**Self-contained scissor work platform on air cushions**

**Who and why**
- Rail car builders fit out body shells from one side in a shared hall.
- Fixed scaffolds block the aisle. Trailing hoses and cables are a trip hazard.

**Work at the car**
- 1,000 kg payload, floor height 1.9 to 5.0 m, at least 5 m of floor along the car.
- Closes a gap of up to 350 mm to the car body. Two people with tools (2,500 N) may stand on the part that closes it.
- Lowest to highest in under 60 s, fully loaded; 30 lifts a shift on one charge.

**Moving**
- Indoors on sealed, smooth concrete with up to 1% fall.
- 10 m a minute, lengthways and sideways, driven by one operator.
- 30 m between air refills, with no line attached.
- Travelling size at most 8.0 x 1.8 m; empty mass at most 7 t, a limit set by the hall floor.

**Safety**
- Fall protection to EN 280: rails 1.1 m high that take 500 N sideways. The car body may close the working side once the gap is shut.
- Climbing access from the ground when lowered, for one person with tools (1,500 N).
- Must not tip if the part that closes the gap jams against the car at full height.
- Ground crew can bring the floor down with no electric power.

**Business**
- 6 machines a year, built to order.
- Works cost aim: 130,000 euros each.
- We are a steel fabrication and machine-building shop. There is no budget for dies, moulds or casting patterns, and two fitters do the final assembly.

---

**What has to be lifted, and how far**

The floor must rise 3.1 m with 1,000 kg on it. I allow 1,300 kg for deck and rails, 262 kg for the moving floor edge and 1,225 kg for the arms, whose centre rises half as far. That is about 3,170 kg, or 31 kN, at deck level.

A two-stage scissor would pack shorter. But at the same top angle of 54° its arms would be 2,300 mm long and would stand only 2,300 x cos 54° = 1,350 mm apart under a floor more than 5 m long. Long arms in two stages would need four more arms. One stage of 4,600 mm arms stands 2,704 mm apart at the top and fits a 6,000 mm base. Between 7.4° and 54° it takes the floor from 1,900 to 5,026 mm.

Each arm is a welded box, 270 x 80 x 8. With three quarters of the load at one end, 31 kN x 0.75 x 2.28 m over two arms gives 27 kN m. Counting the 148 mm centre hole as empty, the section modulus is 292 cm³, so the bending stress is 91 MPa. The lift cylinders' thrust of 163 kN, worked out below, adds about 27 MPa in the outer arms. If one arm took everything it would be under 240 MPa, which S355 carries.

**Getting the scissors off their lowest angle**

Two cylinders lie between the frames. They push from a cross tube in the outer frame on levers at the centre of the inner one. The lever eye stands 250 mm off the arm's centre line. With both eyes on the centre lines, the deck would move 16 times as far as the pistons at the bottom, and the cylinders would need about 500 kN. With the offset the ratio is 5.2 and the force 163 kN. Two 100 mm bores need 104 bar for that before friction, and the 160 bar relief valve allows 250 kN.

That force bends the cross tube. At relief, 125 kN x 460 mm gives 57.5 kN m, or 231 MPa in a 146 x 25 tube. The 101.6 x 8 tube used elsewhere would already see over 700 MPa at the working load.

The centre pins carry the cylinder force too, about 82 kN each at a lever of 55 mm. At 80 mm diameter that bends them to 90 MPa. The other axles are 60 mm. The centre pins and the four lower axles are chromed 42CrMo4, and all of them run in greased bronze bushes.

The pump gives 17 L/min. Filling both cylinders through 693 mm takes 10.9 L, or 38 s. At 135 A that costs 1.4 Ah a lift. The cost aim decides the battery: sealed lead gel, 140 Ah. Lithium would be lighter, but the mass limit leaves room for 185 kg of lead, and low weight helps against tipping.

A normally shut valve sits directly on each cylinder, with a flow regulator, so a burst hose can't drop the deck. A hand lever on the base opens these and the lowering valve by three Bowden cables.

**Floating without a hose**

At 6,200 kg empty and 1,000 kg payload the machine weighs 71 kN, or 18 kN for each of four bought 30 kN cushions. With the payload's centre at a deck corner, the nearest one carries about 15 + 11 = 26 kN if the empty weight is spread evenly; that spread has still to be weighed. The cushions sit in trays that slide out sideways.

Two 420 L vessels at 36 bar feed a 6 bar regulator, so 840 x 30 = 25,000 L of free air is usable. They are 550 mm in diameter, so the base sides are trusses of sawn tube 630 mm high inside, and the vessels lie between them. The top rail is 120 mm wide to carry the 100 mm roller track.

Pushing by hand fails on a 1% fall, which alone asks 0.7 kN. I use two steered wheels, 5,200 mm apart, which only have to grip. An air cylinder presses each down with about 2.5 kN. The hub motor's 125 N m at 125 mm radius gives 1 kN a wheel, which needs a friction of 0.4. Steering goes to 90° each way, so the machine can move square up to the car. With the air cylinder at its full 3 kN and the drive's own weight of 0.6 kN, twisting a wheel on the spot asks at most 0.8 x 3,600 N x 35 mm = 101 N m. The 20 N m gear motor through a 6:1 gear pair gives about 100 after losses, and twice that at peak.

**Closing the gap to the car**

A hinged flap would swing through a 400 mm arc beside a finished body. A sliding floor moves straight and can stop on contact, so I use that, with 400 mm of travel. Five 50 x 50 x 4 bars run on acetal pads inside the tubes that also support the fixed floor. With 2,500 N at the very edge on a single bar, the moment at the front pad is 1.3 kN m. Less its pad holes, the bar sees about 180 MPa. The sliding plate's top lies 11 mm above the fixed floor, a step people would trip over. A bevelled steel strip, 30 mm wide and welded along the plate's rear edge, turns it into a ramp. The strip clears the fixed floor by 2 mm, and its thin edge ends 3.5 mm above it.

Two self-locking 1.5 kN actuators drive it. Loaded, the pads carry about 9 kN, and at 0.2 friction that asks 1.8 kN.

**Making six a year**

With no dies or patterns, the structure is sawn tube, laser-cut and folded plate, and turned bosses. Welding would pull the pivots out of line, so the bosses go in with stock on their faces and are faced and bored once each frame is finished. Only the four upper axles are bought load pins. They carry the whole deck, so they weigh it free of scissor and seal friction; the lower axles stay plain.

Each frame is painted before fitting out. The cushions, drives, vessels and power pack go into the base first. The assembled scissors then run into their tracks from the open inner ends, and the deck follows onto the upper rollers. The battery is then hoisted in between two ties and comes out the same way. Hoses and cables climb an inner arm, with slack loops to the cylinders. For service, two props block the roller tracks. A wheel drive comes out only downward, with the base jacked up.

**Check against the brief**

- Payload and height: met, 1,900 to 5,026 mm; the relief force is 1.5 times the calculated need.
- Floor length: met, 5,840 mm.
- Gap: met, 400 mm of travel. Load on the sliding floor: the bars carry it by calculation, with 180 MPa where even mild steel yields at 235; its plate and edge beam are to be tested.
- Lift time: met, 38 s. Thirty lifts take 43 of 140 Ah, before travel and controls; a full shift is to be tested.
- Speed: met, 15 rpm on a 250 mm wheel is 11.8 m a minute, in both directions, from one joystick. The 1% fall is met, with 2 kN against 0.7, if the floor gives the 0.4 friction.
- 30 m on one filling: to be tested. The run takes 153 s, so the cushions may use 165 L/s together; the floor's finish decides. Refilling takes a 36 bar compressor, which the machine doesn't carry; whether the hall has one is still to be asked of the buyer.
- Travelling size: met, 7,020 x 1,635 mm with the floor in.
- Mass: 6,200 kg estimated, to be weighed.
- Tipping: met by calculation. Stalled actuators give 3 kN x 5 m = 15 kN m, against 6,200 kg x 9.81 x 0.7 m = 43 kN m with the weight near the middle.
- Rails: height met, 1.1 m. One post taking 500 N alone sees about 150 MPa. But EN 280 counts 500 N for each person, 500 mm apart, and two people near one post bring about 235 MPa, where the posts' S355 yields at 355. The gate and the short rails on the sliding floor are to be tested.
- Fall protection on the working side: missed. The deck only lifts with the floor drawn in, so that edge is open during the lift. Before release, the sliding floor's edge needs a removable rail, 1.1 m high and good for 500 N, with switches that keep lift, sliding floor and wheels still while it is off. Its sections must be light enough to lift out; they, their sockets and stowage, and the way of the switches' cables to the deck have still to be worked out. The model doesn't have this rail.
- Access: the treads carry it, with 98 MPa under 1,500 N where their S355 yields at 355; the 5 mm end wall that the ladder's heel presses on is to be tested.
- Lowering without power: provided with the sliding floor in, to be tested. With it out, the actuators lock and the deck would drag it down the car. They need a hand drive that works from the ground, which isn't in the model yet.
- Cost: not costed. Parts, shop hours and the two fitters' assembly hours have to be priced against the 130,000 euros. Stock tube, laser blanks, the lead battery and plain lower axles serve it.

One more compromise is parking. The deck rest stands at one end only, outside the rollers, so the lowered deck rests partly on the bottomed cylinders, and the rollers bear on their guards instead of their tracks. The bolts have to suit the place where the cylinders bottom, and a millimetre there is about five at the deck. So before the deck is first lowered, the fitters set the rest bolts low, with their heads 3 mm over the down switch. Once the empty deck sits on the bottomed cylinders, they turn the heads up to touch it, nominally 8 mm over the switch, and lock the nuts.

design.py (build123d, millimetres) builds the pieces and their assembly, and ends with product, the parts list, where each made piece names the folder of its shop programs. Part 1 of 6:

FILE: design.py
"""Self-contained scissor work platform on air cushions: 1,000 kg, floor height 1.9 to 5.0 m."""

import math
from collections import namedtuple
from functools import cache, wraps

from build123d import *


# ---------------------------------------------------------------- stock
Stock = namedtuple("Stock", "type w h wall")  # w lies across, h stands up
RAIL = Stock("box", 80, 120, 8)
TOP_RAIL = Stock("box", 120, 80, 6)
POST = Stock("box", 80, 80, 6)
MID_POST = Stock("box", 80, 120, 6)
STRUT = Stock("box", 50, 50, 4)
STUB = Stock("box", 30, 30, 3)
WIDE_TIE = Stock("box", 200, 80, 8)
REST_PAD = Stock("box", 80, 80, 8)
TRAY_ANGLE = Stock("angle", 30, 30, 4)  # square-edged, DIN 1022
TRACK = Stock("box", 100, 40, 5)
RUNNING_STRIP = Stock("rect", 60, 10, 0)
TRACK_STOP = Stock("rect", 60, 20, 0)
GUIDE_BAR = Stock("rect", 30, 12, 0)
ROLLER_GUARD = Stock("angle", 100, 200, 10)  # EN 10056-1; drawn without its root radius
KEEPER = Stock("rect", 100, 10, 0)
KEEPER_POST = Stock("rect", 50, 10, 0)
PIVOT_BLOCK = Stock("rect", 140, 60, 0)
PIVOT_PAD = Stock("rect", 100, 35, 0)
TREAD = Stock("channel", 100, 30, 4)
TOP_TREAD = Stock("channel", 140, 30, 4)
PROP = Stock("box", 50, 50, 5)
END_TUBE = Stock("tube", 101.6, 101.6, 8)
THRUST_TUBE = Stock("tube", 146, 146, 25)
DECK_BEAM = Stock("box", 50, 200, 6)
DECK_END = Stock("box", 60, 200, 6)
FLOOR_RIB = Stock("box", 70, 70, 4)  # telescoping tube, with its inner seam scarfed
SKIRT = Stock("rect", 80, 5, 0)
BATTERY_BEARER = Stock("rect", 60, 20, 0)
EDGE_BEAM = Stock("box", 50, 80, 4)
HANDRAIL = Stock("box", 35, 35, 3)
END_POST = Stock("box", 100, 60, 4)
KNEE_RAIL = Stock("rect", 8, 40, 0)
HOOP = Stock("tube", 26.9, 26.9, 2.6)
DESK_TUBE = Stock("tube", 33.7, 33.7, 3.2)
HOOP_R, DESK_TUBE_R = 55, 70
CLEAR = {3: 3.4, 4: 4.5, 5: 5.5, 6: 6.6, 8: 9, 10: 11, 12: 13.5, 16: 17.5}  # ISO 273 medium
PITCH = {3: 0.5, 4: 0.7, 5: 0.8, 6: 1, 8: 1.25, 10: 1.5, 12: 1.75, 16: 2, 20: 2.5}
WELD_GAP = 0.2  # on the diameter, where a turned boss passes through a plate
TUBE_HOLE = THRUST_TUBE.w + 2  # for hot-rolled tube to EN 10210, which may be 1% over its size
TUBE_SHIFT = (TUBE_HOLE - THRUST_TUBE.w - WELD_GAP) / 2  # the tube is set against one side of its hole, and the gap is the weld's root

# ---------------------------------------------------------------- base frame
BASE_L, BASE_W = 6000, 1400
BASE_BOTTOM, BASE_TOP = 80, 910
RAIL_TOP = BASE_BOTTOM + RAIL.h
TRUSS_TOP = BASE_TOP - TOP_RAIL.h
TRUSS_H = TRUSS_TOP - RAIL_TOP
RAIL_Y, RAIL_Z = (BASE_W - RAIL.w) / 2, BASE_BOTTOM + RAIL.h / 2
TOP_RAIL_Y, TOP_RAIL_Z = (BASE_W - TOP_RAIL.w) / 2, BASE_TOP - TOP_RAIL.h / 2
END_X = (BASE_L - RAIL.w) / 2
MEMBER_L, TIE_L = BASE_W - 2 * RAIL.w, BASE_W - 2 * TOP_RAIL.w
APEX_X, APEX_GAP, STUB_OFFSET = 1500, 95, 640  # the diagonals meet at the apex posts
DIAGONAL_ANGLE = 30
DIAGONAL_RUN = TRUSS_H / math.tan(math.radians(DIAGONAL_ANGLE))
STUB_L = TRUSS_H - (STUB_OFFSET - APEX_GAP) * math.tan(math.radians(DIAGONAL_ANGLE)) - STRUT.h / 2 / math.cos(math.radians(DIAGONAL_ANGLE))
SADDLE_XS = (-2160, -700, 700, 2160)
MEMBER_XS = (*SADDLE_XS, -1560, 0, 1560)
CAP_T, CAP_INSET = 4, 4
WALL_T, WALL_W, WALL_H, WALL_Z = 5, 1380, 690, 550  # it carries the ladder: its top edge laps the wide tie and is welded along it
PAD_L, PAD_X = 200, 2880
JACK_PAD, JACK_PAD_X = (120, 50, 10), 1440  # the frame is jacked here when a drive is taken out
GUARD_T, GUARD_OUT, GUARD_LOW, GUARD_SHELF, GUARD_TOP = 4, 90, 20, 150, 196
GUARD_L, GUARD_X, GUARD_SCREW_Z, GUARD_PITCH = 1570, 2305, 176, 430
SENSOR_ARM_L, SENSOR_ARM_W, SENSOR_ARM_T, SENSOR_ARM_Z = 500, 60, 4, 270
SENSOR_ARM_ROOT, SENSOR_ARM_TIP, SENSOR_ARM_KNEES = 160, 32, (150, 280)
TAPE_HEAD, TAPE_HEAD_AT, TAPE_HEAD_PITCH = (70, 44, 30), 450, 44
REST_TOP, REST_T, REST_X, REST_L, REST_W = 1585, 20, 2920, 140, 760
REST_LEG_Y, REST_LEG_W, REST_LEG_T, REST_LEG_FOOT, REST_LEG_HEAD = 290, 160, 6, 135, 95
REST_BOLT_X, REST_BOLT_Y, REST_BOLT_UP, DOWN_SWITCH_X = 2875, 160, 40, 2870
LADDER_Y, LADDER_W, LADDER_T = 350, 500, 6
LADDER_FOOT, LADDER_HEAD_X, LADDER_CROTCH = (-3520, 230), -3190, (-3130, 1070)
STRINGER_W, LANDING_L, LADDER_HEEL_Z, LADDER_NOSE = 115, 160, 560, 50
TREAD_PITCH, TREADS = 270, 6  # equal steps, counted down from the lowered floor
DESK_POST, DESK_H, DESK_SWING, DESK_OUT, DESK_REACH = (2975, -670), 350, 64, 480, 580  # the desk stands beyond the end of the deck
PROP_L, PROP_X, PROP_Z = 1400, -600, 1050
HOOK_T, HOOK_H, HOOK_FINGER, HOOK_PLAY, HOOK_SPAN = 8, 24, (11, 16), 2, 1100
FORK_T, FORK_W, FORK_SPAN = 8, 80, 1000
DUCT_L, DUCT_W, DUCT_H, DUCT_T, DUCT_Y = 2050, 240, 40, 3, 490

# ---------------------------------------------------------------- air cushions
CUSHION_X, CUSHION_D, FLOAT = 1900, 610, 20
TRAY_L, TRAY_W, TRAY_T, TRAY_SKIRT_D, TRAY_SKIRT_Z = 700, 660, 24, 640, 15
TRAY_SIDE_PLAY, TRAY_END_PLAY, TRAY_CHAMFER, TRAY_PULL, TRAY_PULL_X = 3, 1, 3, (130, 45, 10), 200
CUSHION_Y = (BASE_W - TRAY_W) / 2 - TRAY_END_PLAY
CUSHION_PLATE_L, CUSHION_PLATE_T, AIR_PORT = 760, 12, 26
CUSHION_PLATE_Z, TRAY_ANGLE_X = BASE_BOTTOM - CUSHION_PLATE_T, TRAY_L / 2 + TRAY_SIDE_PLAY + TRAY_ANGLE.wall
TRAY_TOP = CUSHION_PLATE_Z - TRAY_ANGLE.h + TRAY_ANGLE.wall + TRAY_T  # it lies on its angles until the air lifts it 2 mm, against the plate
TRAY_STOP_L, TRAY_STOP_X = 2 * (CUSHION_Y - TRAY_END_PLAY) - TRAY_W, 250
DIAPHRAGM_H, DIAPHRAGM_T = 55, 3
SEAL_D, SEAL_H, SEAL_RECESS, SEAL_FOOT_T, SEAL_LIP_T, SEAL_LIP_D = 90, 8, 5, 2.5, 1.2, 50  # the lip bends 1 mm while the tray slides
RETAINER, RETAINER_T, RETAINER_SCREW_Z, RETAINER_PITCH, RETAINER_EDGE = (70, 80), 5, 110, 40, 15
ELBOW_H, ELBOW_REACH = 50, 45

# ---------------------------------------------------------------- air vessels, valves, power
VESSEL_D, VESSEL_SHELL, VESSEL_DISH, VESSEL_WALL = 550, 1760, 130, 10
VESSEL_XS, VESSEL_Y, VESSEL_Z = (-1510, 1320), -300, 540
VESSEL_PORT, DRAIN_PORT, SIGHT_PORT = 33.25, 20.96, 59.61  # G1, G1/2, G2
DRAIN_AT, DRAIN_BOSS_H = 300, 8
SADDLE_T, SADDLE_W, SADDLE_H = 12, 440, 160
STRAP_T, STRAP_W, STRAP_EAR, STRAP_SCREW = 3, 40, 42, 27
LINER_T, LINER_SQUEEZE = 10, 3
STRAP_R = VESSEL_D / 2 + LINER_T - LINER_SQUEEZE
STRAP_SCREW_Y = VESSEL_D / 2 + STRAP_SCREW
VALVE_BOX_X, VALVE_BOX_L, VALVE_BOX_W, VALVE_BOX_H = -2230, 400, 700, 235
VALVE_PLATE_T, HOOD_T, HOOD_FLANGE, HOOD_SCREW_X = 6, 2, 30, 120
HOOD_SCREW_Y = VALVE_BOX_W / 2 + 18
VALVE_SLOT, VALVE_SLOT_R, VALVE_SLOT_Y = (350, 70), 15, 295
GROMMET_WALL, GROMMET_LIP = 2.5, 2
SERVICE_UNIT_Y, SERVICE_UNIT_SCREWS = -230, ((-150, -62), (150, -62), (-100, 62), (150, 62))
KNOB_XS, GAUGE_X, KNOB_D, KNOB_H, KNOB_Z, KNOB_HOLE = (-140, -50), 45, 54, 60, 228, 60  # shut-off, reducer and gauge stand out of the hood
STEM_D, STEM_IN, GAUGE_PORT = 18, 10, 13.16  # G1/4
SAFETY_VALVE_Z, SAFETY_VALVE_D, SAFETY_VALVE_L, SAFETY_VALVE_IN = 105, 46, 100, 16  # G1, behind the reducer and ahead of the main valve
AIR_SWITCH_AT, AIR_SWITCH_D, AIR_SWITCH_L = (-120, 33), 28, 65  # G1/4, in the gallery that feeds the cushions
ISLAND_AT, ISLAND_L, ISLAND_W, ISLAND_H = (35, 60), 290, 70, 60
ISLAND_SCREWS = [(x, y) for x in (-82, 82) for y in (-47, 47)]
FLOW_VALVE_XS, WHEEL_VALVE_X, VALVE_PORT_Z = (-115, -60, -5, 50), 110, 30
PACK_AT, PACK_TANK, PACK_FOOT_T, PACK_SCREWS = (2640, -430), (480, 340, 290), 8, (524, 260)
PACK_MOTOR_X, PACK_MOTOR_D, PACK_MOTOR_H, PACK_BLOCK_AT = -100, 220, 330, (150, 80)
PUMP_FLANGE, PUMP_FLANGE_T, PUMP_SCREWS, BLOCK_SCREWS = 230, 12, (195, 195), ((-45, -35), (45, -35))
BEARER_L = END_X - SADDLE_XS[-1] - RAIL.w
BATTERY, BATTERY_Y, BATTERY_FOOT, BATTERY_FOOT_T = (580, 320, 390), 200, 660, 5  # it is hoisted out between the cabinet's two ties
BATTERY_SCREWS, BATTERY_EAR, BATTERY_EAR_HOLE = (620, 240), (6, 80, 55), 30
BATTERY_BEARER_ENDS = (-40, 840)
CABINET, CABINET_X, CABINET_BACK, CABINET_WALL = (750, 280, 216), 487, 390, 1.5
CABINET_LUGS, CABINET_LUG_T, CABINET_BOSS_H = (810, 140), 4, 12
COVER_T, COVER_SCREWS = 4, (726, 256)
PANEL, PANEL_T, PANEL_SCREWS = (700, 244), 4, (676, 220)
STRIP_SIZE, STRIP_Y, DEVICE_Y, DEVICE_H, TAB_T, TAB_REACH = (640, 30, 75), -80, 35, 110, 3, 8
TERMINAL_PITCH, TERMINAL_H = 80, 8
POWER_DEPTH, POWER_D = 80, 11  # of the devices with M8 studs, and of their 35 mm2 leads
DEVICES = {  # place along the panel, width, depth
    "Contactor": [(-320, 56, POWER_DEPTH), (-261, 56, POWER_DEPTH), (-202, 56, POWER_DEPTH)],  # two for the stop buttons, one for the pump
    "Pump controller": [(-126, 90, POWER_DEPTH)],
    "Servo driver": [(-50, 56, 120), (9, 56, 120)],
    "Converter": [(75, 70, 110)],
    "Safety controller": [(169, 112, 115)],
}
FIRST_CONTACTOR_X, SECOND_CONTACTOR_X, PUMP_CONTACTOR_X, PUMP_CONTROLLER_X = (x for x, _, _ in DEVICES["Contactor"] + DEVICES["Pump controller"])
CONTACTOR_STUD, CONTROLLER_STUD = 12, 30  # from the middle of each
BOARD, BOARD_T, BOARD_AT, BOARD_SCREWS, STANDOFF_H = (120, 130), 1.6, (288, 30), (110, 120), 15
PANEL_LEADS = {  # each device's light leads to the terminal strip: place from its middle, diameter
    "Contactor": ((4, 4), (16, 6)), "Pump controller": ((-15, 6), (15, 4)), "Servo driver": ((-15, 6), (0, 6), (15, 6)), "Converter": ((-20, 6), (0, 6), (20, 6)),
    "Safety controller": ((-39, 8), (-13, 8), (13, 8), (39, 8)),
}
BOARD_PLUGS, LEAD_LEVEL = ((-46.5, -54), (26.8, -54), (16.8, 54), (-36.4, 54)), 150  # supply, coils, inputs, RS-485
GLAND_D, GLAND_ROWS, POWER_ROW = 20, (42, 78, CABINET_BOSS_H + PANEL_T + LEAD_LEVEL), 2  # M20 x 1.5; the power row leads past the strip to the studs
GLANDS = {  # place along the cabinet, row, the cable's diameter, its lane in the duct
    "feed plus": (CONTACTOR_STUD - FIRST_CONTACTOR_X, POWER_ROW, POWER_D, None), "feed minus": (CONTROLLER_STUD - PUMP_CONTROLLER_X, POWER_ROW, POWER_D, None),
    "pump plus": (-CONTROLLER_STUD - PUMP_CONTROLLER_X, POWER_ROW, POWER_D, 4), "pump minus": (-PUMP_CONTROLLER_X, POWER_ROW, POWER_D, 5),
    "top switch": (285, 1, 6, None), "right beacon": (20, 0, 6, 2), "right wheel": (60, 0, 12, 3), "right steering": (210, 1, 12, 6),
    "lowering valve": (245, 1, 6, 7), "desk": (175, 1, 10, 8), "down switch": (50, 1, 6, 9), "right tape": (10, 1, 6, 10),
    "air switch": (-250, 0, 6, 1), "left beacon": (-30, 0, 6, 2), "left wheel": (-70, 0, 12, 3), "deck": (-130, 0, 13, 4), "valve island": (-190, 0, 8, 5),
    "left steering": (-70, 1, 12, 6), "main valve": (-190, 1, 6, 7), "left tape": (-130, 1, 6, 10), "tilt sensor": (-295, 0, 6, None),
    "arm sensor": (-30, 1, 6, 7.75), "far lock valve": (-230, 1, 6, 8.5), "near lock valve": (-270, 1, 6, 9.25),
}
ISOLATOR, ISOLATOR_AT, ISOLATOR_HANDLE_Y, ISOLATOR_SOCKET_Y = (160, 240, 90), (1150, 634), 50, -60  # outside the far truss
ISOLATOR_LEADS = {"battery plus": -40, "battery minus": -80, "feed plus": 70, "feed minus": 30}  # up its side
LANE_PITCH, WALL_GLAND = 14, (-560, 235)
TIE_XS = (VALVE_BOX_X - 220, VALVE_BOX_X + 220, -700, CABINET_X - CABINET_LUGS[0] / 2, CABINET_X + CABINET_LUGS[0] / 2, 1900)
SWITCH, SWITCH_PITCH, TOP_SWITCH_Y = (40, 40, 32), 56, 530  # arm nose and deck end come within 8 of them
SENSOR_PAD = (40, 80, 10)
STATION, STATION_SCREW = (140, 240, 70), 260
KEY_SELECTOR_X, RESCUE_BUTTON_X = 48, -48  # beside the stop button of the ground station
STATION_BUTTONS, STOP_BUTTON_Y, JOYSTICK_Y = [(x, y) for x in (-22, 22) for y in (-15, 25)], 80, -75
STATION_PLATE, STATION_PLATE_T = (180, 300), 6
LAMP_X = 48  # beside the joystick
BEACON, BEACON_LENS, BEACON_PITCH, BEACON_Y = (80, 80, 50), (70, 60), 100, 445  # on the tie at each end
RELEASE, RELEASE_X, RELEASE_PITCH = (56, 180, 40), -2850, 200  # outside the far top rail, beyond the scissors
RELEASE_PIVOT, RELEASE_PIN, RELEASE_PLAY, RELEASE_SWING = (-50, 30), 6, 0.2, 30
RELEASE_LEVER, RELEASE_HEEL, RELEASE_GRIP, RELEASE_GRIP_UP = (128, 20, 12), 20, (20, 100), 40
OVERRIDE, OVERRIDE_REACH, BOWDEN_D, BOWDEN_BEND = (44, 28, 22), 55, 6, 16  # on a valve's coil; the bend in diameters

# ---------------------------------------------------------------- friction drives
DRIVE_X, DRIVE_Y = 2600, 150
WHEEL_D, WHEEL_W, WHEEL_WEB, WHEEL_PILOT, WHEEL_PCD = 250, 80, 10, 40, 76
HUB_PILOT, HUB_PCD, HUB_FLANGE_T = 110, 130, 10
CHEEK_Y, CHEEK_T, CHEEK_W, CHEEK_CABLE_Z = 54, 12, 150, 272
DISC_Z, DISC_T, DISC_D, DISC_BORE = 300, 12, 216, 80
MODULE, GEAR_TEETH, PINION_TEETH, BACKLASH = 2, 120, 20, 0.15
GEAR_W, GEAR_BORE, GEAR_RECESS = 22, 166, 2
PINION_W, PINION_HUB_D, PINION_HUB_H, PINION_SCREW_Z = 24, 34, 37, 42
GEAR_CENTRES = MODULE * (GEAR_TEETH + PINION_TEETH) / 2
SLEW_D, SLEW_OD, SLEW_B, SLEW_PITCH, SLEW_ROLLER = 90, 210, 25, 147.5, 10
SLEW_N, SLEW_PCI, SLEW_PCO, SLEW_HEAD, SLEW_SINK = 12, 112, 187, 14, 8.6
STRIKER_SLEEVE, STRIKER_ANGLE, STEER_STOP_ANGLE = (13, 8.4, 7), -90, 102  # one screw of the outer ring stands on a sleeve, and meets a screw head under the carrier 5 degrees past each end of the steering
SPACER_D, SPACER_T, SPACER_SPIGOT, SPACER_BORE, SPACER_SEAT = 132, 8, 5, 76, 3
GEAR_Z = DISC_Z + DISC_T
SLEW_Z = GEAR_Z + GEAR_W - GEAR_RECESS
CARRIER_Z, CARRIER_T = SLEW_Z + SLEW_B + SPACER_T, 12
CARRIER_TOP = CARRIER_Z + CARRIER_T
CARRIER_CABLE_Y, CARRIER_CABLE_D = -26, 18
COLUMN_X, COLUMN_D, COLUMN_L, COLUMN_SEAT, COLUMN_SCREW = 175, 40, 290, 4, 16  # the screws lie outside the gear and its guard
GUIDE_D, GUIDE_BORE, GUIDE_L, GUIDE_BUSH_L, GUIDE_DROP = 70, 44, 140, 40, 70
STEER_PILOT, STEER_PCD, STEER_FLANGE, STEER_FLANGE_T, STEER_D, STEER_L = 80, 100, 90, 10, 80, 190  # planetary reducer, size 80, square flange
STEER_SHAFT, STEER_SHAFT_L, KEY_W, KEY_L, KEYWAY_TO = 20, 40, 6, 28, 12.8  # DIN 6885 A 6 x 6 x 28
CARRIER_W, CARRIER_ENDS = 420, (-140, 195)
GEAR_GUARD, GEAR_GUARD_H, GEAR_GUARD_Y, GEAR_GUARD_GAP, GEAR_GUARD_SCREWS = (260, 320), 62, 25, 3, (292, 220)
WHEEL_TRAVEL = (-30, 10)
PRESS_SIDE, PRESS_L, PRESS_PITCH, PRESS_ROD, PRESS_NOSE, PRESS_EXTENSION = 95.5, 94, 72, 20, 10, 65
PRESS_OUT = PRESS_NOSE + PRESS_EXTENSION + WHEEL_TRAVEL[1]
BRIDGE_Z, BRIDGE_T, BRIDGE_W, BRIDGE_H, BRIDGE_R = CARRIER_TOP + PRESS_OUT + PRESS_L, 8, 200, 75, 16
BRIDGE_ENDS, BRIDGE_LEG_T = (-425, 345), 10

# ---------------------------------------------------------------- scissors
ARM_L, ARM_H, ARM_W, ARM_T = 4600, 270, 80, 8
PIN_OFFSET, NOSE_R = 20, 80  # the end pins lie toward opposite edges
ARM_TAPER, ARM_CUT, ARM_BEND_R, FLANGE_LAP = 1.5, 45, 20, 40
PIN_X = math.sqrt((ARM_L / 2) ** 2 - PIN_OFFSET**2)
ARM_SKEW = math.degrees(math.asin(2 * PIN_OFFSET / ARM_L))
INNER_Y, OUTER_Y = 445, 550
PIVOT_X, PIVOT_Z = -1800, 1030
ANGLE, TOP_ANGLE = 46.5, 54
LOW_ANGLE = math.degrees(math.asin((REST_TOP + REST_BOLT_UP - PIVOT_Z) / ARM_L))
ROLLER_X = PIVOT_X + ARM_L * math.cos(math.radians(ANGLE))
DECK_Z = PIVOT_Z + ARM_L * math.sin(math.radians(ANGLE))
DOUBLER_L, DOUBLER_H, DOUBLER_TIP, DOUBLER_T = 1000, 230, 200, 6
BOSS_PROUD, BOSS_L, END_BOSS_D, CENTRE_BOSS_D = 10, 140, 110, 148  # the bosses are faced once the frame is welded, to hold its widths within 0.1
PIVOT_BOSS_L = ARM_W + 2 * BOSS_PROUD
AXLE_D, CENTRE_PIN_D, PIN_PLAY, PIN_SEAT = 60, 80, 0.08, 130
LOCK_D, LOCK_Z, LOCK_DIMPLE = 12, -115, 6
BUSH_WALL, BUSH_FLANGE, BUSH_FLANGE_T, BUSH_GAP, SIDE_PLAY = 5, 12, 4.5, 6, 0.5
BUSH_PRESS, BUSH_CLOSE = 0.09, 0.08  # the bore is turned wider by what it closes when pressed in
BEARING_AT = BUSH_FLANGE_T + SIDE_PLAY  # from a boss to the roller, block or boss beside it
CIRCLIP = {60: (57, 2, 2.15), 80: (76.5, 2.5, 2.65)}  # DIN 471: groove, thickness, groove's width
SUPPORT_WASHER = {60: (75, 3), 80: (100, 3.5)}  # DIN 988 S
PIN_END, NIPPLE_D, NIPPLE_DEPTH, NIPPLE_CORE, GREASE_WAY, GREASE_OUTLET = 6, 10, 8, 11, 6, 4
ROLLER_D, ROLLER_W = 140, 60
BLOCK_L, BLOCK_CENTRE, BLOCK_BOLTS, PIVOT_PAD_L = 200, 85, 144, 200
BRACE_X, THRUST_X = 1480, -1600  # cross tubes of the outer frame, along its arms
THRUST_PROUD, THRUST_CAP_D, THRUST_CAP_T = 5, 120, 5  # the thrust tube passes through both webs of each arm
FOOT_EYE, HEAD_EYE = (-1420, 5), (425, 250)  # on the outer and on the inner frame; the deck moves 4.3 to 5.2 times as far as the pistons
LUG_T, LUG_GAP, LUG_TIP_R, LEVER_ROOT_R, LUG_ROOT_R = 20, 74, 58, 110, 100
JIG_HOLE_BACK, JIG_HOLE_PITCH = 65, 80
LEVER_L, LUG_L = math.hypot(*HEAD_EYE), math.hypot(FOOT_EYE[0] - THRUST_X, FOOT_EYE[1])
CYLINDER_Y, CYLINDER_BORE, CYLINDER_OD, CYLINDER_ROD = 90, 100, 120, 70
# At the first lowering the pistons sit on the bottoms of their barrels; the rest bolts are then turned up to touch the deck's end, nominally with their heads 8 over the down switch, and locked.
# Bolts and pistons share the parked deck, and the rollers then bear on their guards
CYLINDER_CLOSED, CYLINDER_STROKE, BARREL_BOTTOM, PISTON_L, ROD_GUIDE_L = 1120, 710, 115, 70, 75
BARREL_L, ROD_L = BARREL_BOTTOM + PISTON_L + CYLINDER_STROKE + ROD_GUIDE_L, CYLINDER_CLOSED - BARREL_BOTTOM
EYE_R, EYE_W, EYE_NECK = 52, 72, 70
LOCK_VALVE, LOCK_VALVE_AT, LOCK_VALVE_SCREWS = (80, 70, 48), (120, -70), (60, 50)
PIN_HEAD_D, PIN_HEAD_T, EYE_LOCK_D = 72, 6, 10
SHIM_D, SHIM_T, SHIMS, SHIM_PLAY = 75, 1, 2, 0.3  # DIN 988; the pack is made up to suit each welded fork, from 0.8 to 3
LOAD_SOCKET, LOAD_SOCKET_PITCH, LOAD_GLAND_IN = (14, 12), 24, 45  # the leads of the load pins lie in the upper end tubes
LOAD_COIL_R, LOAD_COIL_TURNS = 30, 4  # slack, by which the second pin is plugged in outside its boss
CLIP_T, CLIP_W, CLIP_SPAN, CLIP_H, CLIP_FOOT = 3, 25, 110, 28, 25
INNER_CLIP_XS, UPPER_CLIP_XS, OUTER_CLIP_XS = (-1800, -1200, -600), (600, 1200, 1800), (1750, 2000)
TUBE_CLIP_Y, TUBE_CLIP_ANGLE = 250, 240  # under the centre tube, from where the way to the lock valves changes least with the lift
ARM_SENSOR_AT = (-1050, -78)  # on the far inner arm
STRIP_FROM, STRIP_TO = 740, 2840  # the rollers are at 780 when the pistons reach their ends
GUARD_FROM, SUB_RAIL_FROM = 1250, -1680
TRACK_END, STOP_H = 2860, 50
BASE_TRACK_Y = OUTER_Y + ARM_W / 2 + BOSS_PROUD + BEARING_AT + ROLLER_W / 2
DECK_TRACK_Y = BASE_TRACK_Y - OUTER_Y + INNER_Y
TRACK_OFFSET = 15  # the roller runs inboard of its track's middle
GUARD_GAP, GUIDE_GAP, GUIDE_LEAD = 2, 1.5, 55  # over and beside the roller; guard and guide bar are set on a gauge from the strip, then welded

# ---------------------------------------------------------------- deck; heights count from the upper pins
DECK_L, DECK_W, FLOOR_T = 5840, 1500, 5
DECK_MEMBER_L = DECK_W - 2 * DECK_BEAM.w
DECK_END_X = (DECK_L - DECK_END.w) / 2
DECK_TIE_XS, DECK_TIE_Z = (-380, 320, 840, 1500, 2180), DECK_BEAM.h - POST.h / 2
DECK_TRACK_FROM = 730
HAND_POST_PITCH = 1160  # a floor rib lies under each post
SLIDE_BAR_XS = [s * x for s in (-1, 1) for x in ((DECK_L - FLOOR_RIB.w) / 2, 1.5 * HAND_POST_PITCH)]  # and one in the middle
RIB_XS = (0, *SLIDE_BAR_XS, *(k * HAND_POST_PITCH for k in (-2, -1, -0.5, 0.5, 1, 2)))
RIB_Z = DECK_BEAM.h + FLOOR_RIB.h / 2
FLOOR_Z = DECK_BEAM.h + FLOOR_RIB.h + FLOOR_T
LADDER_HEAD = (LADDER_HEAD_X, REST_TOP + REST_BOLT_UP + FLOOR_Z - TREAD_PITCH)
RAIL_H, KNEE_H, TOE_H, TOE_T = 1100, 550, 150, 3  # the near side has no rail: the car body closes it
HAND_CAP, HAND_CAP_T = 32, 3
HAND_POST_L = RAIL_H - HANDRAIL.h
HAND_X, HAND_Y = (DECK_L - HANDRAIL.w) / 2, (DECK_W - HANDRAIL.w) / 2
END_POST_Y = -150
GATE_FROM, GATE_TO = LADDER_Y - LADDER_W / 2, LADDER_Y + LADDER_W / 2
GATE_LOW, GATE_GAP, GATE_LATCH_GAP, GATE_STOP, KICK_LOW = 15, 5, 10, 45, 10
GATE_W, GATE_STILE_L = LADDER_W - GATE_GAP - GATE_LATCH_GAP, RAIL_H - GATE_LOW
HINGE_D, HINGE_L, HINGE_LEAF, HINGE_LEAF_T, HINGE_ZS = 16, 100, 30, 4, (260, 960)
LATCH_CASE, LATCH_CASE_FROM, LATCH_BOLT, LATCH_REACH, LATCH_THROW, LATCH_KNOB_Y = (24, 90, 26), 20, 12, 11, 15, 55
LATCH_KEEPER, LATCH_KEEPER_BACK, LATCH_PLAY = (30, 30, 5), 5, (1, 3)
GRAB_OUT, GRAB_LOW, GRAB_H = 120, 320, 720
NAME_PLATE, NAME_PLATE_T = (760, 176), 2
CONSOLE_X, CONSOLE_Y, CONSOLE_H = DECK_TIE_XS[0], END_POST_Y, 900
CONSOLE_FOOT_L, CONSOLE_CABLE_X, FLOOR_GLAND_D = 200, CONSOLE_X + 60, 16
JUNCTION_BOX, JUNCTION_Y, JUNCTION_SCREW = (200, 180, 100), 120, 224
INPUT_MODULE, INPUT_MODULE_Y = (60, 200, 40), 430
TRIP_EDGE, END_EDGE_L, END_EDGE_X = (5600, 20, 12), 1380, 2905
SLIDE_OUT, EDGE_Y = 400, -1225
SLIDE_BAR_L, SLIDE_PLATE_L, SLIDE_PLATE_W = 1300, 2865, 560
SLIDE_PAD_D, SLIDE_PAD_EDGE, SLIDE_PAD_HOLE, SLIDE_PAD_PRESS, SLIDE_PAD_SPIGOT, SLIDE_PLAY = 36, 2, 16, 0.1, 4, 0.5
SLIDE_GAP = (FLOOR_RIB.h - STRUT.h) / 2 - FLOOR_RIB.wall  # round each bar, and under the slide plates
SLIDE_PAD_T, SLIDE_Z = SLIDE_GAP - SLIDE_PLAY, FLOOR_Z + SLIDE_GAP
RAMP_W, RAMP_TIP, RAMP_GAP = 30, 1.5, 2  # behind the slide plates: width, thickness of the thin edge, gap over the fixed floor
BAR_PAD_XS = (-185, 615)  # along a bar; both stay in the sleeve
PLATE_PADS = [(530 * (k - 2.5), SLIDE_PLATE_W / 2 - 30) for k in range(6)]
SLIDE_RAIL_X, SLIDE_RAIL_L, EDGE_BOARD_H = 2830, 540, 150
CONTACT_STRIP, CONTACT_STRIP_Z = (DECK_L - 20, 22, 20), SLIDE_Z - 17
CORNER_EDGE_T, CORNER_EDGE_UP, CORNER_EDGE_UNDER = 12, 26, 44
FLOOR_SWITCH_AT, FLOOR_FLAG, SWITCH_GAP = (-2030, -650), (40, 145, 6), 8
ACTUATOR_X, ACTUATOR_CLOSED, ACTUATOR_EYE_Y = 1090, 570, EDGE_Y + 85
ACTUATOR_PIN, ACTUATOR_LUG, ACTUATOR_ROD, ACTUATOR_TUBE, ACTUATOR_MOTOR, ACTUATOR_SLOT = 10.2, 28, 25, 38, 46, 6.2
TAB_PLATE_T, TAB_W, TAB_ROOT, EYE_WASHER_T = 6, 22, 80, 2

X, Y, Z = Vector(1, 0, 0), Vector(0, 1, 0), Vector(0, 0, 1)
SIDES = (-1, 1)
LOW = (Align.CENTER, Align.CENTER, Align.MIN)
HIGH = (Align.CENTER, Align.CENTER, Align.MAX)


# ================================================================ shared features
def piece(make):
    """Builds a piece once, and labels it after its function."""

    @wraps(make)
    @cache
    def made():
        part = make()
        part.label = make.__name__.removeprefix("make_").replace("_", " ").capitalize()
        return part

    return made


def at(origin, x=X, z=Z):
    """The place whose own x and z point those ways."""
    return Plane(origin=Vector(origin), x_dir=x, z_dir=z).location


def on(origin, normal):
    """The place on a face: its own z is the face's normal."""
    return at(origin, Y if abs(normal.X) > 0.9 else X, normal)


def upright(origin, x):
    """The place whose own y points up."""
    return at(origin, x, x.cross(Z))


def grid(size):
    return [(i * size[0] / 2, j * size[1] / 2) for i in SIDES for j in SIDES]


def circle(diameter, count, start=0):
    turns = [math.radians(start + 360 * k / count) for k in range(count)]
    return [(diameter / 2 * math.cos(a), diameter / 2 * math.sin(a)) for a in turns]


def sawn(stock, length, start=0, end=0):
    """A length of stock along x, centred. A bevel moves its end along x by tan(angle) times the height."""
    with BuildPart() as bar:
        with BuildSketch(Plane.YZ):
            if stock.type == "box":
                RectangleRounded(stock.w, stock.h, 1.5 * stock.wall)
                RectangleRounded(stock.w - 2 * stock.wall, stock.h - 2 * stock.wall, 0.5 * stock.wall, mode=Mode.SUBTRACT)
            elif stock.type == "tube":
                Circle(stock.w / 2)
                Circle(stock.w / 2 - stock.wall, mode=Mode.SUBTRACT)
            elif stock.type == "angle":
                Rectangle(stock.w, stock.wall, align=Align.MIN)
                Rectangle(stock.wall, stock.h, align=Align.MIN)
            elif stock.type == "channel":
                Rectangle(stock.w, stock.h, align=(Align.CENTER, Align.MIN))
                with Locations((0, stock.wall)):
                    Rectangle(stock.w - 2 * stock.wall, stock.h, align=(Align.CENTER, Align.MIN), mode=Mode.SUBTRACT)
            else:
                Rectangle(stock.w, stock.h)
        extrude(amount=length / 2 + (stock.h if start or end else 0), both=True)
        if start or end:
            for way, bevel in ((-1, start), (1, end)):
                split(bisect_by=Plane(origin=(way * length / 2, 0, 0), z_dir=(way, 0, -way * math.tan(math.radians(bevel)))), keep=Keep.BOTTOM)
    return bar.part


def plate(length, width, thickness, corner=0):
    """A rectangular blank, centred, lying on z = 0."""
    with BuildPart() as blank:
        with BuildSketch():
            RectangleRounded(length, width, corner) if corner else Rectangle(length, width)
        extrude(amount=thickness)
    return blank.part


def corners(points, radii):
    """The corners of a polyline, rounded: for each, the point and heading at its arc's start, middle and end."""
    for a, b, c, radius in zip(points, points[1:], points[2:], radii):
        u, v = (b - a).normalized(), (c - b).normalized()
        half = math.radians(u.get_angle(v)) / 2
        setback = radius * math.tan(half)
        yield (b - u * setback, u), (b + (v - u).normalized() * radius * (1 / math.cos(half) - 1), (u + v).normalized()), (b + v * setback, v)


def rounded(points, radii, shift=0):
    """A polyline with round corners as edges, moved to its left in the xy plane by shift."""
    points = [Vector(p) for p in points]
    moved = lambda point, heading: point + Z.cross(heading) * shift
    edges, last = [], moved(points[0], (points[1] - points[0]).normalized())
    for corner in corners(points, radii):
        start, middle, end = (moved(*mark) for mark in corner)
        if (start - last).length > 0.001:
            edges.append(Edge.make_line(last, start))
        edges.append(Edge.make_three_point_arc(start, middle, end))
        last = end
    return edges + [Edge.make_line(last, moved(points[-1], (points[-1] - points[-2]).normalized()))]


def band(points, radii, left, right):
    """The section between two lines that run beside a polyline with round corners."""
    a, b = rounded(points, radii, left), rounded(points, radii, right)
    return Face(Wire([*a, *b, Edge.make_line(a[0] @ 0, b[0] @ 0), Edge.make_line(a[-1] @ 1, b[-1] @ 1)]))


def strip(points, thickness, radii):
    """The section of a sheet that follows a centre line; radii are those inside its bends."""
    return band(points, [r + thickness / 2 for r in radii], -thickness / 2, thickness / 2)


def folded(points, thickness, radii, length):
    """A sheet bent to a centre line in the xy plane, centred along z."""
    with BuildPart() as sheet:
        with BuildSketch():
            add(strip(points, thickness, radii))
        extrude(amount=length / 2, both=True)
    return sheet.part


def trough(width, height, thickness, radius, length):
    """A bent channel, open toward +y, with its back on y = 0."""
    side = (width - thickness) / 2
    return folded([(-side, height), (-side, thickness / 2), (side, thickness / 2), (side, height)], thickness, (radius, radius), length)


def hat(width, height, length):
    """A hood of sheet with a flange on each side; it stands on y = 0."""
    side, ear, top = (width - HOOD_T) / 2, width / 2 + HOOD_FLANGE, height - HOOD_T / 2
    return folded([(-ear, HOOD_T / 2), (-side, HOOD_T / 2), (-side, top), (side, top), (side, HOOD_T / 2), (ear, HOOD_T / 2)], HOOD_T, [HOOD_T] * 4, length)


def bent(points, diameter, wall, radius):
    """Tube, or rod if it has no wall, that starts at the origin along +x and is bent in the xy plane."""
    with BuildPart() as tube:
        with BuildSketch(Plane.YZ):
            Circle(diameter / 2)
            if wall:
                Circle(diameter / 2 - wall, mode=Mode.SUBTRACT)
        sweep(path=Wire(rounded(points, [radius] * len(points))))
    return tube.part


def staple(reach, span):
    return [(0, 0), (reach, 0), (reach, span), (0, span)]


def turned(profile):
    """A round piece about z, from the corners (radius, z) of its half section."""
    with BuildPart() as round_piece:
        with BuildSketch(Plane.XZ):
            with BuildLine():
                Polyline(*profile, close=True)
            make_face()
        revolve(axis=Axis.Z)
    return round_piece.part


def sleeve(outside, bore, low, high, edge=1):
    """The half section of a ring with all four edges chamfered."""
    r, b = outside / 2, bore / 2
    return [(b + edge, low), (r - edge, low), (r, low + edge), (r, high - edge), (r - edge, high), (b + edge, high), (b, high - edge), (b, low + edge)]


def gear_outline(teeth):
    """Involute teeth of 20 degrees, the first centred on +x."""
    pitch, pressure = MODULE * teeth / 2, math.radians(20)
    base, tip, root = pitch * math.cos(pressure), pitch + MODULE, pitch - 1.25 * MODULE
    involute = lambda r: math.tan(math.acos(base / r)) - math.acos(base / r)
    half = lambda r: (math.pi * MODULE / 2 - BACKLASH) / (2 * pitch) + involute(pitch) - involute(max(r, base))
    polar = lambda r, a: Vector(r * math.cos(a), r * math.sin(a))
    foot, step, edges = max(root, base), 2 * math.pi / teeth, []
    for k in range(teeth):
        for side in SIDES:
            edges.append(Edge.make_three_point_arc(*(polar(r, k * step + side * half(r)) for r in (foot, pitch, tip))))
            if root < base:
                edges.append(Edge.make_line(*(polar(r, k * step + side * half(r)) for r in (root, foot))))
        edges.append(Edge.make_three_point_arc(*(polar(tip, k * step + side * half(tip)) for side in (-1, 0, 1))))
        edges.append(Edge.make_three_point_arc(*(polar(root, k * step + a) for a in (half(root), step / 2, step - half(root)))))
    return Face(Wire(edges))


# ================================================================ base frame
GUARD_SCREW_XS = [GUARD_PITCH * (k - 1.5) for k in range(4)]
END_GUARD_SCREW_YS = [GUARD_PITCH * k for k in (-1, 0, 1)]
RETAINER_SCREW_XS = [i * CUSHION_X + j * RETAINER_PITCH / 2 for i in SIDES for j in SIDES]


@piece
def make_lower_rail():
    with BuildPart() as rail:
        add(sawn(RAIL, BASE_L - 2 * CAP_T))
        with Locations([on((s * GUARD_X + x, -RAIL.w / 2, GUARD_SCREW_Z - RAIL_Z), -Y) for s in SIDES for x in GUARD_SCREW_XS]):
            Hole(8 / 2, RAIL.wall)  # M8, for the guards
        with Locations([on((x, -RAIL.w / 2, RETAINER_SCREW_Z - RAIL_Z), -Y) for x in RETAINER_SCREW_XS]):
            Hole(8 / 2, RAIL.wall)  # M8, for the tray retainers
    return rail.part


@piece
def make_end_member():
    with BuildPart() as member:
        add(sawn(RAIL, MEMBER_L))
        with Locations([on((y, -RAIL.w / 2, GUARD_SCREW_Z - RAIL_Z), -Y) for y in END_GUARD_SCREW_YS]):
            Hole(8 / 2, RAIL.wall)  # M8
    return member.part


@piece
def make_cross_member():
    with BuildPart() as member:
        add(sawn(RAIL, MEMBER_L))
        with Locations([(VESSEL_Y + s * STRAP_SCREW_Y, 0, RAIL.h / 2) for s in SIDES]):
            Hole(8 / 2, RAIL.wall)  # M8, for the straps
    return member.part


BATTERY_BEARER_L, BATTERY_BEARER_X = BATTERY_BEARER_ENDS[1] - BATTERY_BEARER_ENDS[0], sum(BATTERY_BEARER_ENDS) / 2


@piece
def make_battery_bearer():
    with BuildPart() as bearer:
        add(sawn(BATTERY_BEARER, BATTERY_BEARER_L))
        with Locations((CABINET_X - BATTERY_BEARER_X, 0)), GridLocations(BATTERY_SCREWS[0], 0, 2, 1):
            Hole(8 / 2)  # M8
    return bearer.part


@piece
def make_pack_bearer():
    with BuildPart() as bearer:
        add(sawn(RAIL, BEARER_L))
        with Locations([(PACK_AT[0] + s * PACK_SCREWS[0] / 2 - (END_X + SADDLE_XS[-1]) / 2, 0, RAIL.h / 2) for s in SIDES]):
            Hole(8 / 2, RAIL.wall)  # M8
    return bearer.part


@piece
def make_top_rail():
    with BuildPart() as rail:
        add(sawn(TOP_RAIL, BASE_L - 2 * CAP_T))
        with Locations([on((RELEASE_X + s * RELEASE_PITCH / 2, TOP_RAIL.w / 2, 0), Y) for s in SIDES]):
            Hole(6 / 2, TOP_RAIL.wall)  # M6, for the release lever; in the near rail they face inward
    return rail.part


@piece
def make_corner_post():
    return sawn(POST, TRUSS_H)


@piece
def make_middle_post():
    return sawn(MID_POST, TRUSS_H)


@piece
def make_apex_post():
    return sawn(STRUT, TRUSS_H)


@piece
def make_diagonal():
    return sawn(STRUT, math.hypot(DIAGONAL_RUN, TRUSS_H), DIAGONAL_ANGLE - 90, DIAGONAL_ANGLE - 90)


@piece
def make_stub_post():
    return sawn(STUB, STUB_L, 0, DIAGONAL_ANGLE)


@piece
def make_top_tie():
    with BuildPart() as tie:
        add(sawn(POST, TIE_L))
        with Locations([(CABINET_BACK + CABINET[2] / 2 - 15 + s * CABINET_LUGS[1] / 2, 0, -POST.h / 2) for s in SIDES]):
            Hole(6 / 2, POST.wall)  # M6, for the cabinet
        with Locations([(TOP_SWITCH_Y + s * SWITCH_PITCH / 2, SWITCH[0] / 2, POST.h / 2) for s in SIDES]):
            Hole(5 / 2, POST.wall)  # M5, for the top switch and the tilt sensor
    return tie.part


@piece
def make_wide_tie():
    with BuildPart() as tie:
        add(sawn(WIDE_TIE, TIE_L))
        with Locations([(BEACON_Y, s * BEACON_PITCH / 2, WIDE_TIE.h / 2) for s in SIDES]):
            Hole(5 / 2, WIDE_TIE.wall)  # M5, for a beacon
    return tie.part


@piece
def make_rail_cap():
    return plate(RAIL.w - 2 * CAP_INSET, RAIL.h - 2 * CAP_INSET, CAP_T, 6)


@piece
def make_end_wall():
    with BuildPart() as wall:
        add(plate(WALL_W, WALL_H, WALL_T, 5))
        with Locations((-WALL_GLAND[0], WALL_GLAND[1] - WALL_Z)):
            Hole(GLAND_D / 2)  # M20 x 1.5
    return wall.part


@piece
def make_rest_pad():
    return sawn(REST_PAD, PAD_L)


@piece
def make_jack_pad():
    return plate(*JACK_PAD, 6)


@piece
def make_cushion_plate():
    with BuildPart() as sheet:
        add(plate(CUSHION_PLATE_L, BASE_W, CUSHION_PLATE_T, 6))
        with Locations([(0, s * CUSHION_Y) for s in SIDES]):
            Hole(AIR_PORT / 2)
    return sheet.part


@piece
def make_tray_angle():
    return sawn(TRAY_ANGLE, BASE_W)


@piece
def make_tray_stop():
    return sawn(TRACK_STOP, TRAY_STOP_L)


@piece
def make_tray_retainer():  # it hangs from the rail in front of the tray, which stays free to rise
    with BuildPart() as retainer:
        with Locations((0, RETAINER_EDGE - RETAINER[1] / 2)):
            add(plate(*RETAINER, RETAINER_T, 6))
        with GridLocations(RETAINER_PITCH, 0, 2, 1):
            Hole(CLEAR[8] / 2)
    return retainer.part


def floor_guard(length, screws):
    line = [(GUARD_T / 2, GUARD_TOP), (GUARD_T / 2, GUARD_SHELF - GUARD_T / 2), (GUARD_OUT - GUARD_T / 2, GUARD_SHELF - GUARD_T / 2), (GUARD_OUT - GUARD_T / 2, GUARD_LOW)]
    with BuildPart() as guard:
        add(folded(line, GUARD_T, (GUARD_T, GUARD_T), length))
        with Locations([on((0, GUARD_SCREW_Z, z), X) for z in screws]):
            Hole(CLEAR[8] / 2, GUARD_T)
    return guard.part


@piece
def make_side_guard():
    return floor_guard(GUARD_L, GUARD_SCREW_XS)


@piece
def make_end_guard():
    return floor_guard(BASE_W, END_GUARD_SCREW_YS)


@piece
def make_sensor_arm():
    root = -SENSOR_ARM_L / 2
    with BuildPart() as arm:
        add(trough(SENSOR_ARM_W, SENSOR_ARM_TIP, SENSOR_ARM_T, SENSOR_ARM_T, SENSOR_ARM_L))
        with Locations([on((0, 0, root + TAPE_HEAD_AT + s * TAPE_HEAD_PITCH / 2), Y) for s in SIDES]):
            Hole(CLEAR[5] / 2, SENSOR_ARM_T)
    return arm.part


@piece
def make_sensor_gusset():
    rise = SENSOR_ARM_ROOT - SENSOR_ARM_TIP
    with BuildPart() as gusset:
        with BuildSketch():
            Polygon((0, 0), (SENSOR_ARM_KNEES[1], 0), (SENSOR_ARM_KNEES[1], SENSOR_ARM_T), (SENSOR_ARM_KNEES[0], rise), (0, rise), align=None)
        extrude(amount=SENSOR_ARM_T)
    return gusset.part


@piece
def make_rest_leg():
    half = (REST_TOP - REST_T - BASE_TOP) / 2
    with BuildPart() as leg:
        add(trough(REST_LEG_W, REST_LEG_FOOT, REST_LEG_T, 8, 2 * half))
        with BuildSketch(Plane.YZ):  # tapered flanges
            Polygon((REST_LEG_FOOT, -half), (REST_LEG_FOOT, half), (REST_LEG_HEAD, half), align=None)
        extrude(amount=REST_LEG_W, both=True, mode=Mode.SUBTRACT)
    return leg.part


@piece
def make_rest_plate():
    with BuildPart() as sheet:
        add(plate(REST_L, REST_W, REST_T, 10))
        with Locations([(REST_BOLT_X - REST_X, s * REST_BOLT_Y) for s in SIDES]):
            Hole(20 / 2)  # M20, for the adjusting bolts
        with Locations([(DOWN_SWITCH_X - REST_X, s * SWITCH_PITCH / 2) for s in SIDES]):
            Hole(5 / 2)  # M5, for the down switch
    return sheet.part

@piece
def make_ladder_side():
    wall, (x0, z0), (x1, z1) = -BASE_L / 2 - WALL_T, LADDER_FOOT, LADDER_HEAD
    outline = [(x0, z0), (x0 + STRINGER_W, z0), LADDER_CROTCH, (wall, LADDER_HEEL_Z), (wall, BASE_TOP), (-BASE_L / 2 + LADDER_NOSE, BASE_TOP), (x1 + LANDING_L, z1), (x1, z1)]
    with BuildPart() as side:
        with BuildSketch() as flat:
            Polygon(*[(x + BASE_L / 2, z - BASE_TOP) for x, z in outline], align=None)
            levels = flat.vertices().group_by(Axis.Y)
            fillet(levels[0] + levels[-2] + levels[-1], 8)
        extrude(amount=LADDER_T)
    return side.part


@piece
def make_tread():
    return sawn(TREAD, LADDER_W - LADDER_T)


@piece
def make_top_tread():
    return sawn(TOP_TREAD, LADDER_W - LADDER_T)


DESK_ARM_LINE = [(0, 0), (DESK_H, 0), (DESK_H, DESK_REACH)]


@piece
def make_desk_arm():
    return bent(DESK_ARM_LINE, DESK_TUBE.w, DESK_TUBE.wall, DESK_TUBE_R)


@piece
def make_tube_cap():
    with BuildPart() as cap:
        Cylinder(32 / 2, CAP_T, align=LOW)
    return cap.part


@piece
def make_station_plate():
    with BuildPart() as sheet:
        add(plate(*STATION_PLATE, STATION_PLATE_T, 15))
        with GridLocations(0, STATION_SCREW, 1, 2):
            Hole(5 / 2)  # M5
    return sheet.part


@piece
def make_sensor_pad():
    with BuildPart() as pad:
        add(plate(*SENSOR_PAD, 5))
        with GridLocations(0, SWITCH_PITCH, 1, 2):
            Hole(5 / 2)  # M5
    return pad.part


@piece
def make_sub_rail():
    return sawn(TRACK, TRACK_END - SUB_RAIL_FROM)


@piece
def make_running_strip():
    return sawn(RUNNING_STRIP, STRIP_TO - STRIP_FROM)


GUIDE_BAR_L = STRIP_TO - STRIP_FROM - 2 * GUIDE_BAR.h


@piece
def make_guide_bar():  # it takes the side load on the roller's outer face; its bevelled ends lead the roller in
    return sawn(GUIDE_BAR, GUIDE_BAR_L, -GUIDE_LEAD, GUIDE_LEAD)


@piece
def make_track_stop():
    return sawn(TRACK_STOP, STOP_H)


@piece
def make_roller_guard():
    return sawn(ROLLER_GUARD, TRACK_END - GUARD_FROM)


@piece
def make_roller_keeper():  # it keeps the roller down beyond the guard
    return sawn(KEEPER, GUARD_FROM - STRIP_FROM)


@piece
def make_keeper_post():
    return sawn(KEEPER_POST, ROLLER_GUARD.h - KEEPER.h)


@piece
def make_pivot_pad():
    with BuildPart() as pad:
        add(sawn(PIVOT_PAD, PIVOT_PAD_L))
        with GridLocations(BLOCK_BOLTS, 0, 2, 1):
            Hole(16 / 2)  # M16
    return pad.part


@piece
def make_prop_fork():
    floor = PROP_Z - PROP.h / 2 - BASE_TOP - TRACK.h
    with BuildPart() as fork:
        with BuildSketch() as flat:
            Rectangle(FORK_W, floor + PROP.h, align=(Align.CENTER, Align.MIN))
            with Locations((0, floor)):
                Rectangle(PROP.w + 1, PROP.h, align=(Align.CENTER, Align.MIN), mode=Mode.SUBTRACT)
            fillet(flat.vertices().filter_by_position(Axis.Y, 1, floor + PROP.h), 4)
        extrude(amount=FORK_T)
    return fork.part


@piece
def make_service_prop():  # pushed into a roller track from its open end, outside the deck, it drops behind the stop and blocks the scissors
    return sawn(PROP, PROP_L)


@piece
def make_prop_hook():  # it grips over the guide bar, so that the prop can't leave the roller's path
    reach = (ROLLER_W - PROP.w) / 2 + GUIDE_GAP + GUIDE_BAR.h + HOOK_PLAY
    with BuildPart() as hook:
        with BuildSketch() as flat:
            Rectangle(reach + HOOK_FINGER[0], HOOK_H, align=Align.MIN)
            with Locations((reach, 0)):
                Rectangle(*HOOK_FINGER, align=(Align.MIN, Align.MAX))
            fillet(flat.vertices().filter_by_position(Axis.X, reach + 1, 2 * reach).sort_by(Axis.Y)[-1], 8)
            fillet(flat.vertices().group_by(Axis.Y)[0], 4)
        extrude(amount=HOOK_T)
    return hook.part


@piece
def make_cable_duct():
    return trough(DUCT_W, DUCT_H, DUCT_T, DUCT_T, DUCT_L)


@piece
def make_saddle():
    with BuildPart() as saddle:
        with BuildSketch():
            Rectangle(SADDLE_W, SADDLE_H, align=(Align.CENTER, Align.MIN))
            with Locations((0, VESSEL_Z - RAIL_TOP)):
                Circle(VESSEL_D / 2, mode=Mode.SUBTRACT)
        extrude(amount=SADDLE_T)
    return saddle.part


@piece
def make_vessel_strap():  # screwed home, it squeezes its foam liner onto the vessel by 30%
    side, ear, foot = STRAP_R + STRAP_T / 2, VESSEL_D / 2 + STRAP_EAR, STRAP_T / 2
    crown = VESSEL_Z - RAIL_TOP + side
    line = [(-ear, foot), (-side, foot), (-side, crown), (side, crown), (side, foot), (ear, foot)]
    with BuildPart() as strap:
        add(folded(line, STRAP_T, (STRAP_T, STRAP_R, STRAP_R, STRAP_T), STRAP_W))
        with Locations([on((s * STRAP_SCREW_Y, foot, 0), Y) for s in SIDES]):
            Hole(CLEAR[8] / 2, STRAP_T)
    return strap.part


@piece
def make_valve_plate():
    with BuildPart() as sheet:
        with BuildSketch():
            RectangleRounded(VALVE_BOX_L, VALVE_BOX_W + 2 * HOOD_FLANGE, 6)
            with Locations((0, VALVE_SLOT_Y)):
                RectangleRounded(*VALVE_SLOT, VALVE_SLOT_R, mode=Mode.SUBTRACT)  # the hoses leave here
        extrude(amount=VALVE_PLATE_T)
        with GridLocations(2 * HOOD_SCREW_X, 2 * HOOD_SCREW_Y, 2, 2):
            Hole(6 / 2)  # M6
        with Locations([(x, y + SERVICE_UNIT_Y) for x, y in SERVICE_UNIT_SCREWS] + [(x + ISLAND_AT[0], y + ISLAND_AT[1]) for x, y in ISLAND_SCREWS]):
            Hole(6 / 2)  # M6
    return sheet.part


@piece
def make_valve_hood():
    with BuildPart() as hood:
        add(hat(VALVE_BOX_W, VALVE_BOX_H, VALVE_BOX_L))
        with Locations([on((y, 0, x), Y) for x, y in grid((2 * HOOD_SCREW_X, 2 * HOOD_SCREW_Y))]):
            Hole(CLEAR[6] / 2, HOOD_T)
        with Locations([on((SERVICE_UNIT_Y, VALVE_BOX_H, x), Y) for x in (*KNOB_XS, GAUGE_X)]):
            Hole(KNOB_HOLE / 2, HOOD_T)
    return hood.part


@piece
def make_hood_end():
    return plate(VALVE_BOX_W - 2 * HOOD_T, VALVE_BOX_H - 2 * HOOD_T, HOOD_T, HOOD_T)


DEVICE_SCREWS = [(x, DEVICE_Y + s * (DEVICE_H / 2 + TAB_REACH)) for row in DEVICES.values() for x, _, _ in row for s in SIDES]
STRIP_SCREWS = [(x, STRIP_Y - STRIP_SIZE[1] / 2 - TAB_REACH) for x in (-240, -100, 240)]
BOARD_POSTS = [(x + BOARD_AT[0], y + BOARD_AT[1]) for x, y in grid(BOARD_SCREWS)]


@piece
def make_mounting_panel():
    with BuildPart() as panel:
        add(plate(*PANEL, PANEL_T, 6))
        with GridLocations(*PANEL_SCREWS, 2, 2):
            Hole(CLEAR[6] / 2)
        with Locations(DEVICE_SCREWS + STRIP_SCREWS):
            Hole(4 / 2)  # M4
        with Locations(BOARD_POSTS):
            Hole(3 / 2)  # M3
    return panel.part


@piece
def make_control_board():
    with BuildPart() as board:
        add(plate(*BOARD, BOARD_T))
        with GridLocations(*BOARD_SCREWS, 2, 2):
            Hole(3.2 / 2)
    return board.part


# ================================================================ friction drive
BRIDGE_L, BRIDGE_MIDDLE = BRIDGE_ENDS[1] - BRIDGE_ENDS[0], sum(BRIDGE_ENDS) / 2


@piece
def make_drive_bridge():
    with BuildPart() as bridge:
        add(trough(BRIDGE_W, BRIDGE_H, BRIDGE_T, BRIDGE_R, BRIDGE_L))
        with Locations([on((0, 0, s * COLUMN_X - BRIDGE_MIDDLE), Y) for s in SIDES]):
            Hole((GUIDE_D + WELD_GAP) / 2, BRIDGE_T)
        with Locations([on((y, 0, x - BRIDGE_MIDDLE), Y) for x, y in grid((PRESS_PITCH, PRESS_PITCH))]):
            Hole(CLEAR[10] / 2, BRIDGE_T)
    return bridge.part


@piece
def make_bridge_leg():
    return plate(BRIDGE_W + 20, BRIDGE_Z + BRIDGE_T + 10 - RAIL_TOP, BRIDGE_LEG_T, 5)


GUIDE_PROFILE = sleeve(GUIDE_D, GUIDE_BORE, 0, GUIDE_L)


@piece
def make_guide_tube():
    return turned(GUIDE_PROFILE)


COLUMN_R, COLUMN_THREAD, COLUMN_CORE = (COLUMN_D - 0.05) / 2, 32, 40
COLUMN_PROFILE = [(0, 0), (COLUMN_R - 0.5, 0), (COLUMN_R, 0.5), (COLUMN_R, COLUMN_L - 2), (COLUMN_R - 1, COLUMN_L), (0, COLUMN_L)]


@piece
def make_guide_column():
    with BuildPart() as column:
        add(turned(COLUMN_PROFILE))
        Hole((COLUMN_SCREW - PITCH[COLUMN_SCREW]) / 2, COLUMN_CORE)
        Hole(COLUMN_SCREW / 2, COLUMN_THREAD)  # M16
    return column.part


STEER_STOPS = [circle(SLEW_PCO, 1, STRIKER_ANGLE + s * STEER_STOP_ANGLE)[0] for s in SIDES]


@piece
def make_carrier():
    with BuildPart() as carrier:
        with Locations((0, sum(CARRIER_ENDS) / 2)):
            add(plate(CARRIER_W, CARRIER_ENDS[1] - CARRIER_ENDS[0], CARRIER_T, 10))
        with PolarLocations(SLEW_PCI / 2, SLEW_N):
            Hole(CLEAR[8] / 2)
        with Locations((0, 0, CARRIER_T)), GridLocations(2 * COLUMN_X, 0, 2, 1):
            CounterBoreHole(CLEAR[COLUMN_SCREW] / 2, COLUMN_D / 2, COLUMN_SEAT)  # H7 seats, which set the columns' pitch
        Hole(CLEAR[12] / 2)  # for the piston rod
        Hole(SLEW_D / 2, SPACER_SEAT)  # H7; it centres the swivel, and is bored in one set-up with the motor's seat
        with Locations((0, CARRIER_CABLE_Y)):
            Hole(CARRIER_CABLE_D / 2)
        with Locations((0, GEAR_CENTRES)):
            Hole(STEER_PILOT / 2)  # H7
            with PolarLocations(STEER_PCD / 2, 4, 45):
                Hole(6 / 2)  # M6
        with Locations((0, GEAR_GUARD_Y)), GridLocations(*GEAR_GUARD_SCREWS, 2, 2):
            Hole(6 / 2)  # M6
        with Locations(STEER_STOPS):
            Hole(6 / 2)  # M6, for the steering stops
    return carrier.part


@piece
def make_gear_guard():  # it hangs under the carrier, and the swivel disc turns in its opening
    with BuildPart() as guard:
        add(hat(GEAR_GUARD[0], GEAR_GUARD_H, GEAR_GUARD[1]))
        with Locations(on((0, GEAR_GUARD_H, -GEAR_GUARD_Y), Y)):
            Hole(DISC_D / 2 + GEAR_GUARD_GAP, HOOD_T)
        with Locations([on((x, 0, z), Y) for x, z in grid(GEAR_GUARD_SCREWS)]):
            Hole(CLEAR[6] / 2, HOOD_T)
    return guard.part


@piece
def make_gear_guard_end():
    return plate(GEAR_GUARD[0] - 2 * HOOD_T, GEAR_GUARD_H - 2 * HOOD_T, HOOD_T, HOOD_T)


SPIGOT_R = (SLEW_D - 0.04) / 2
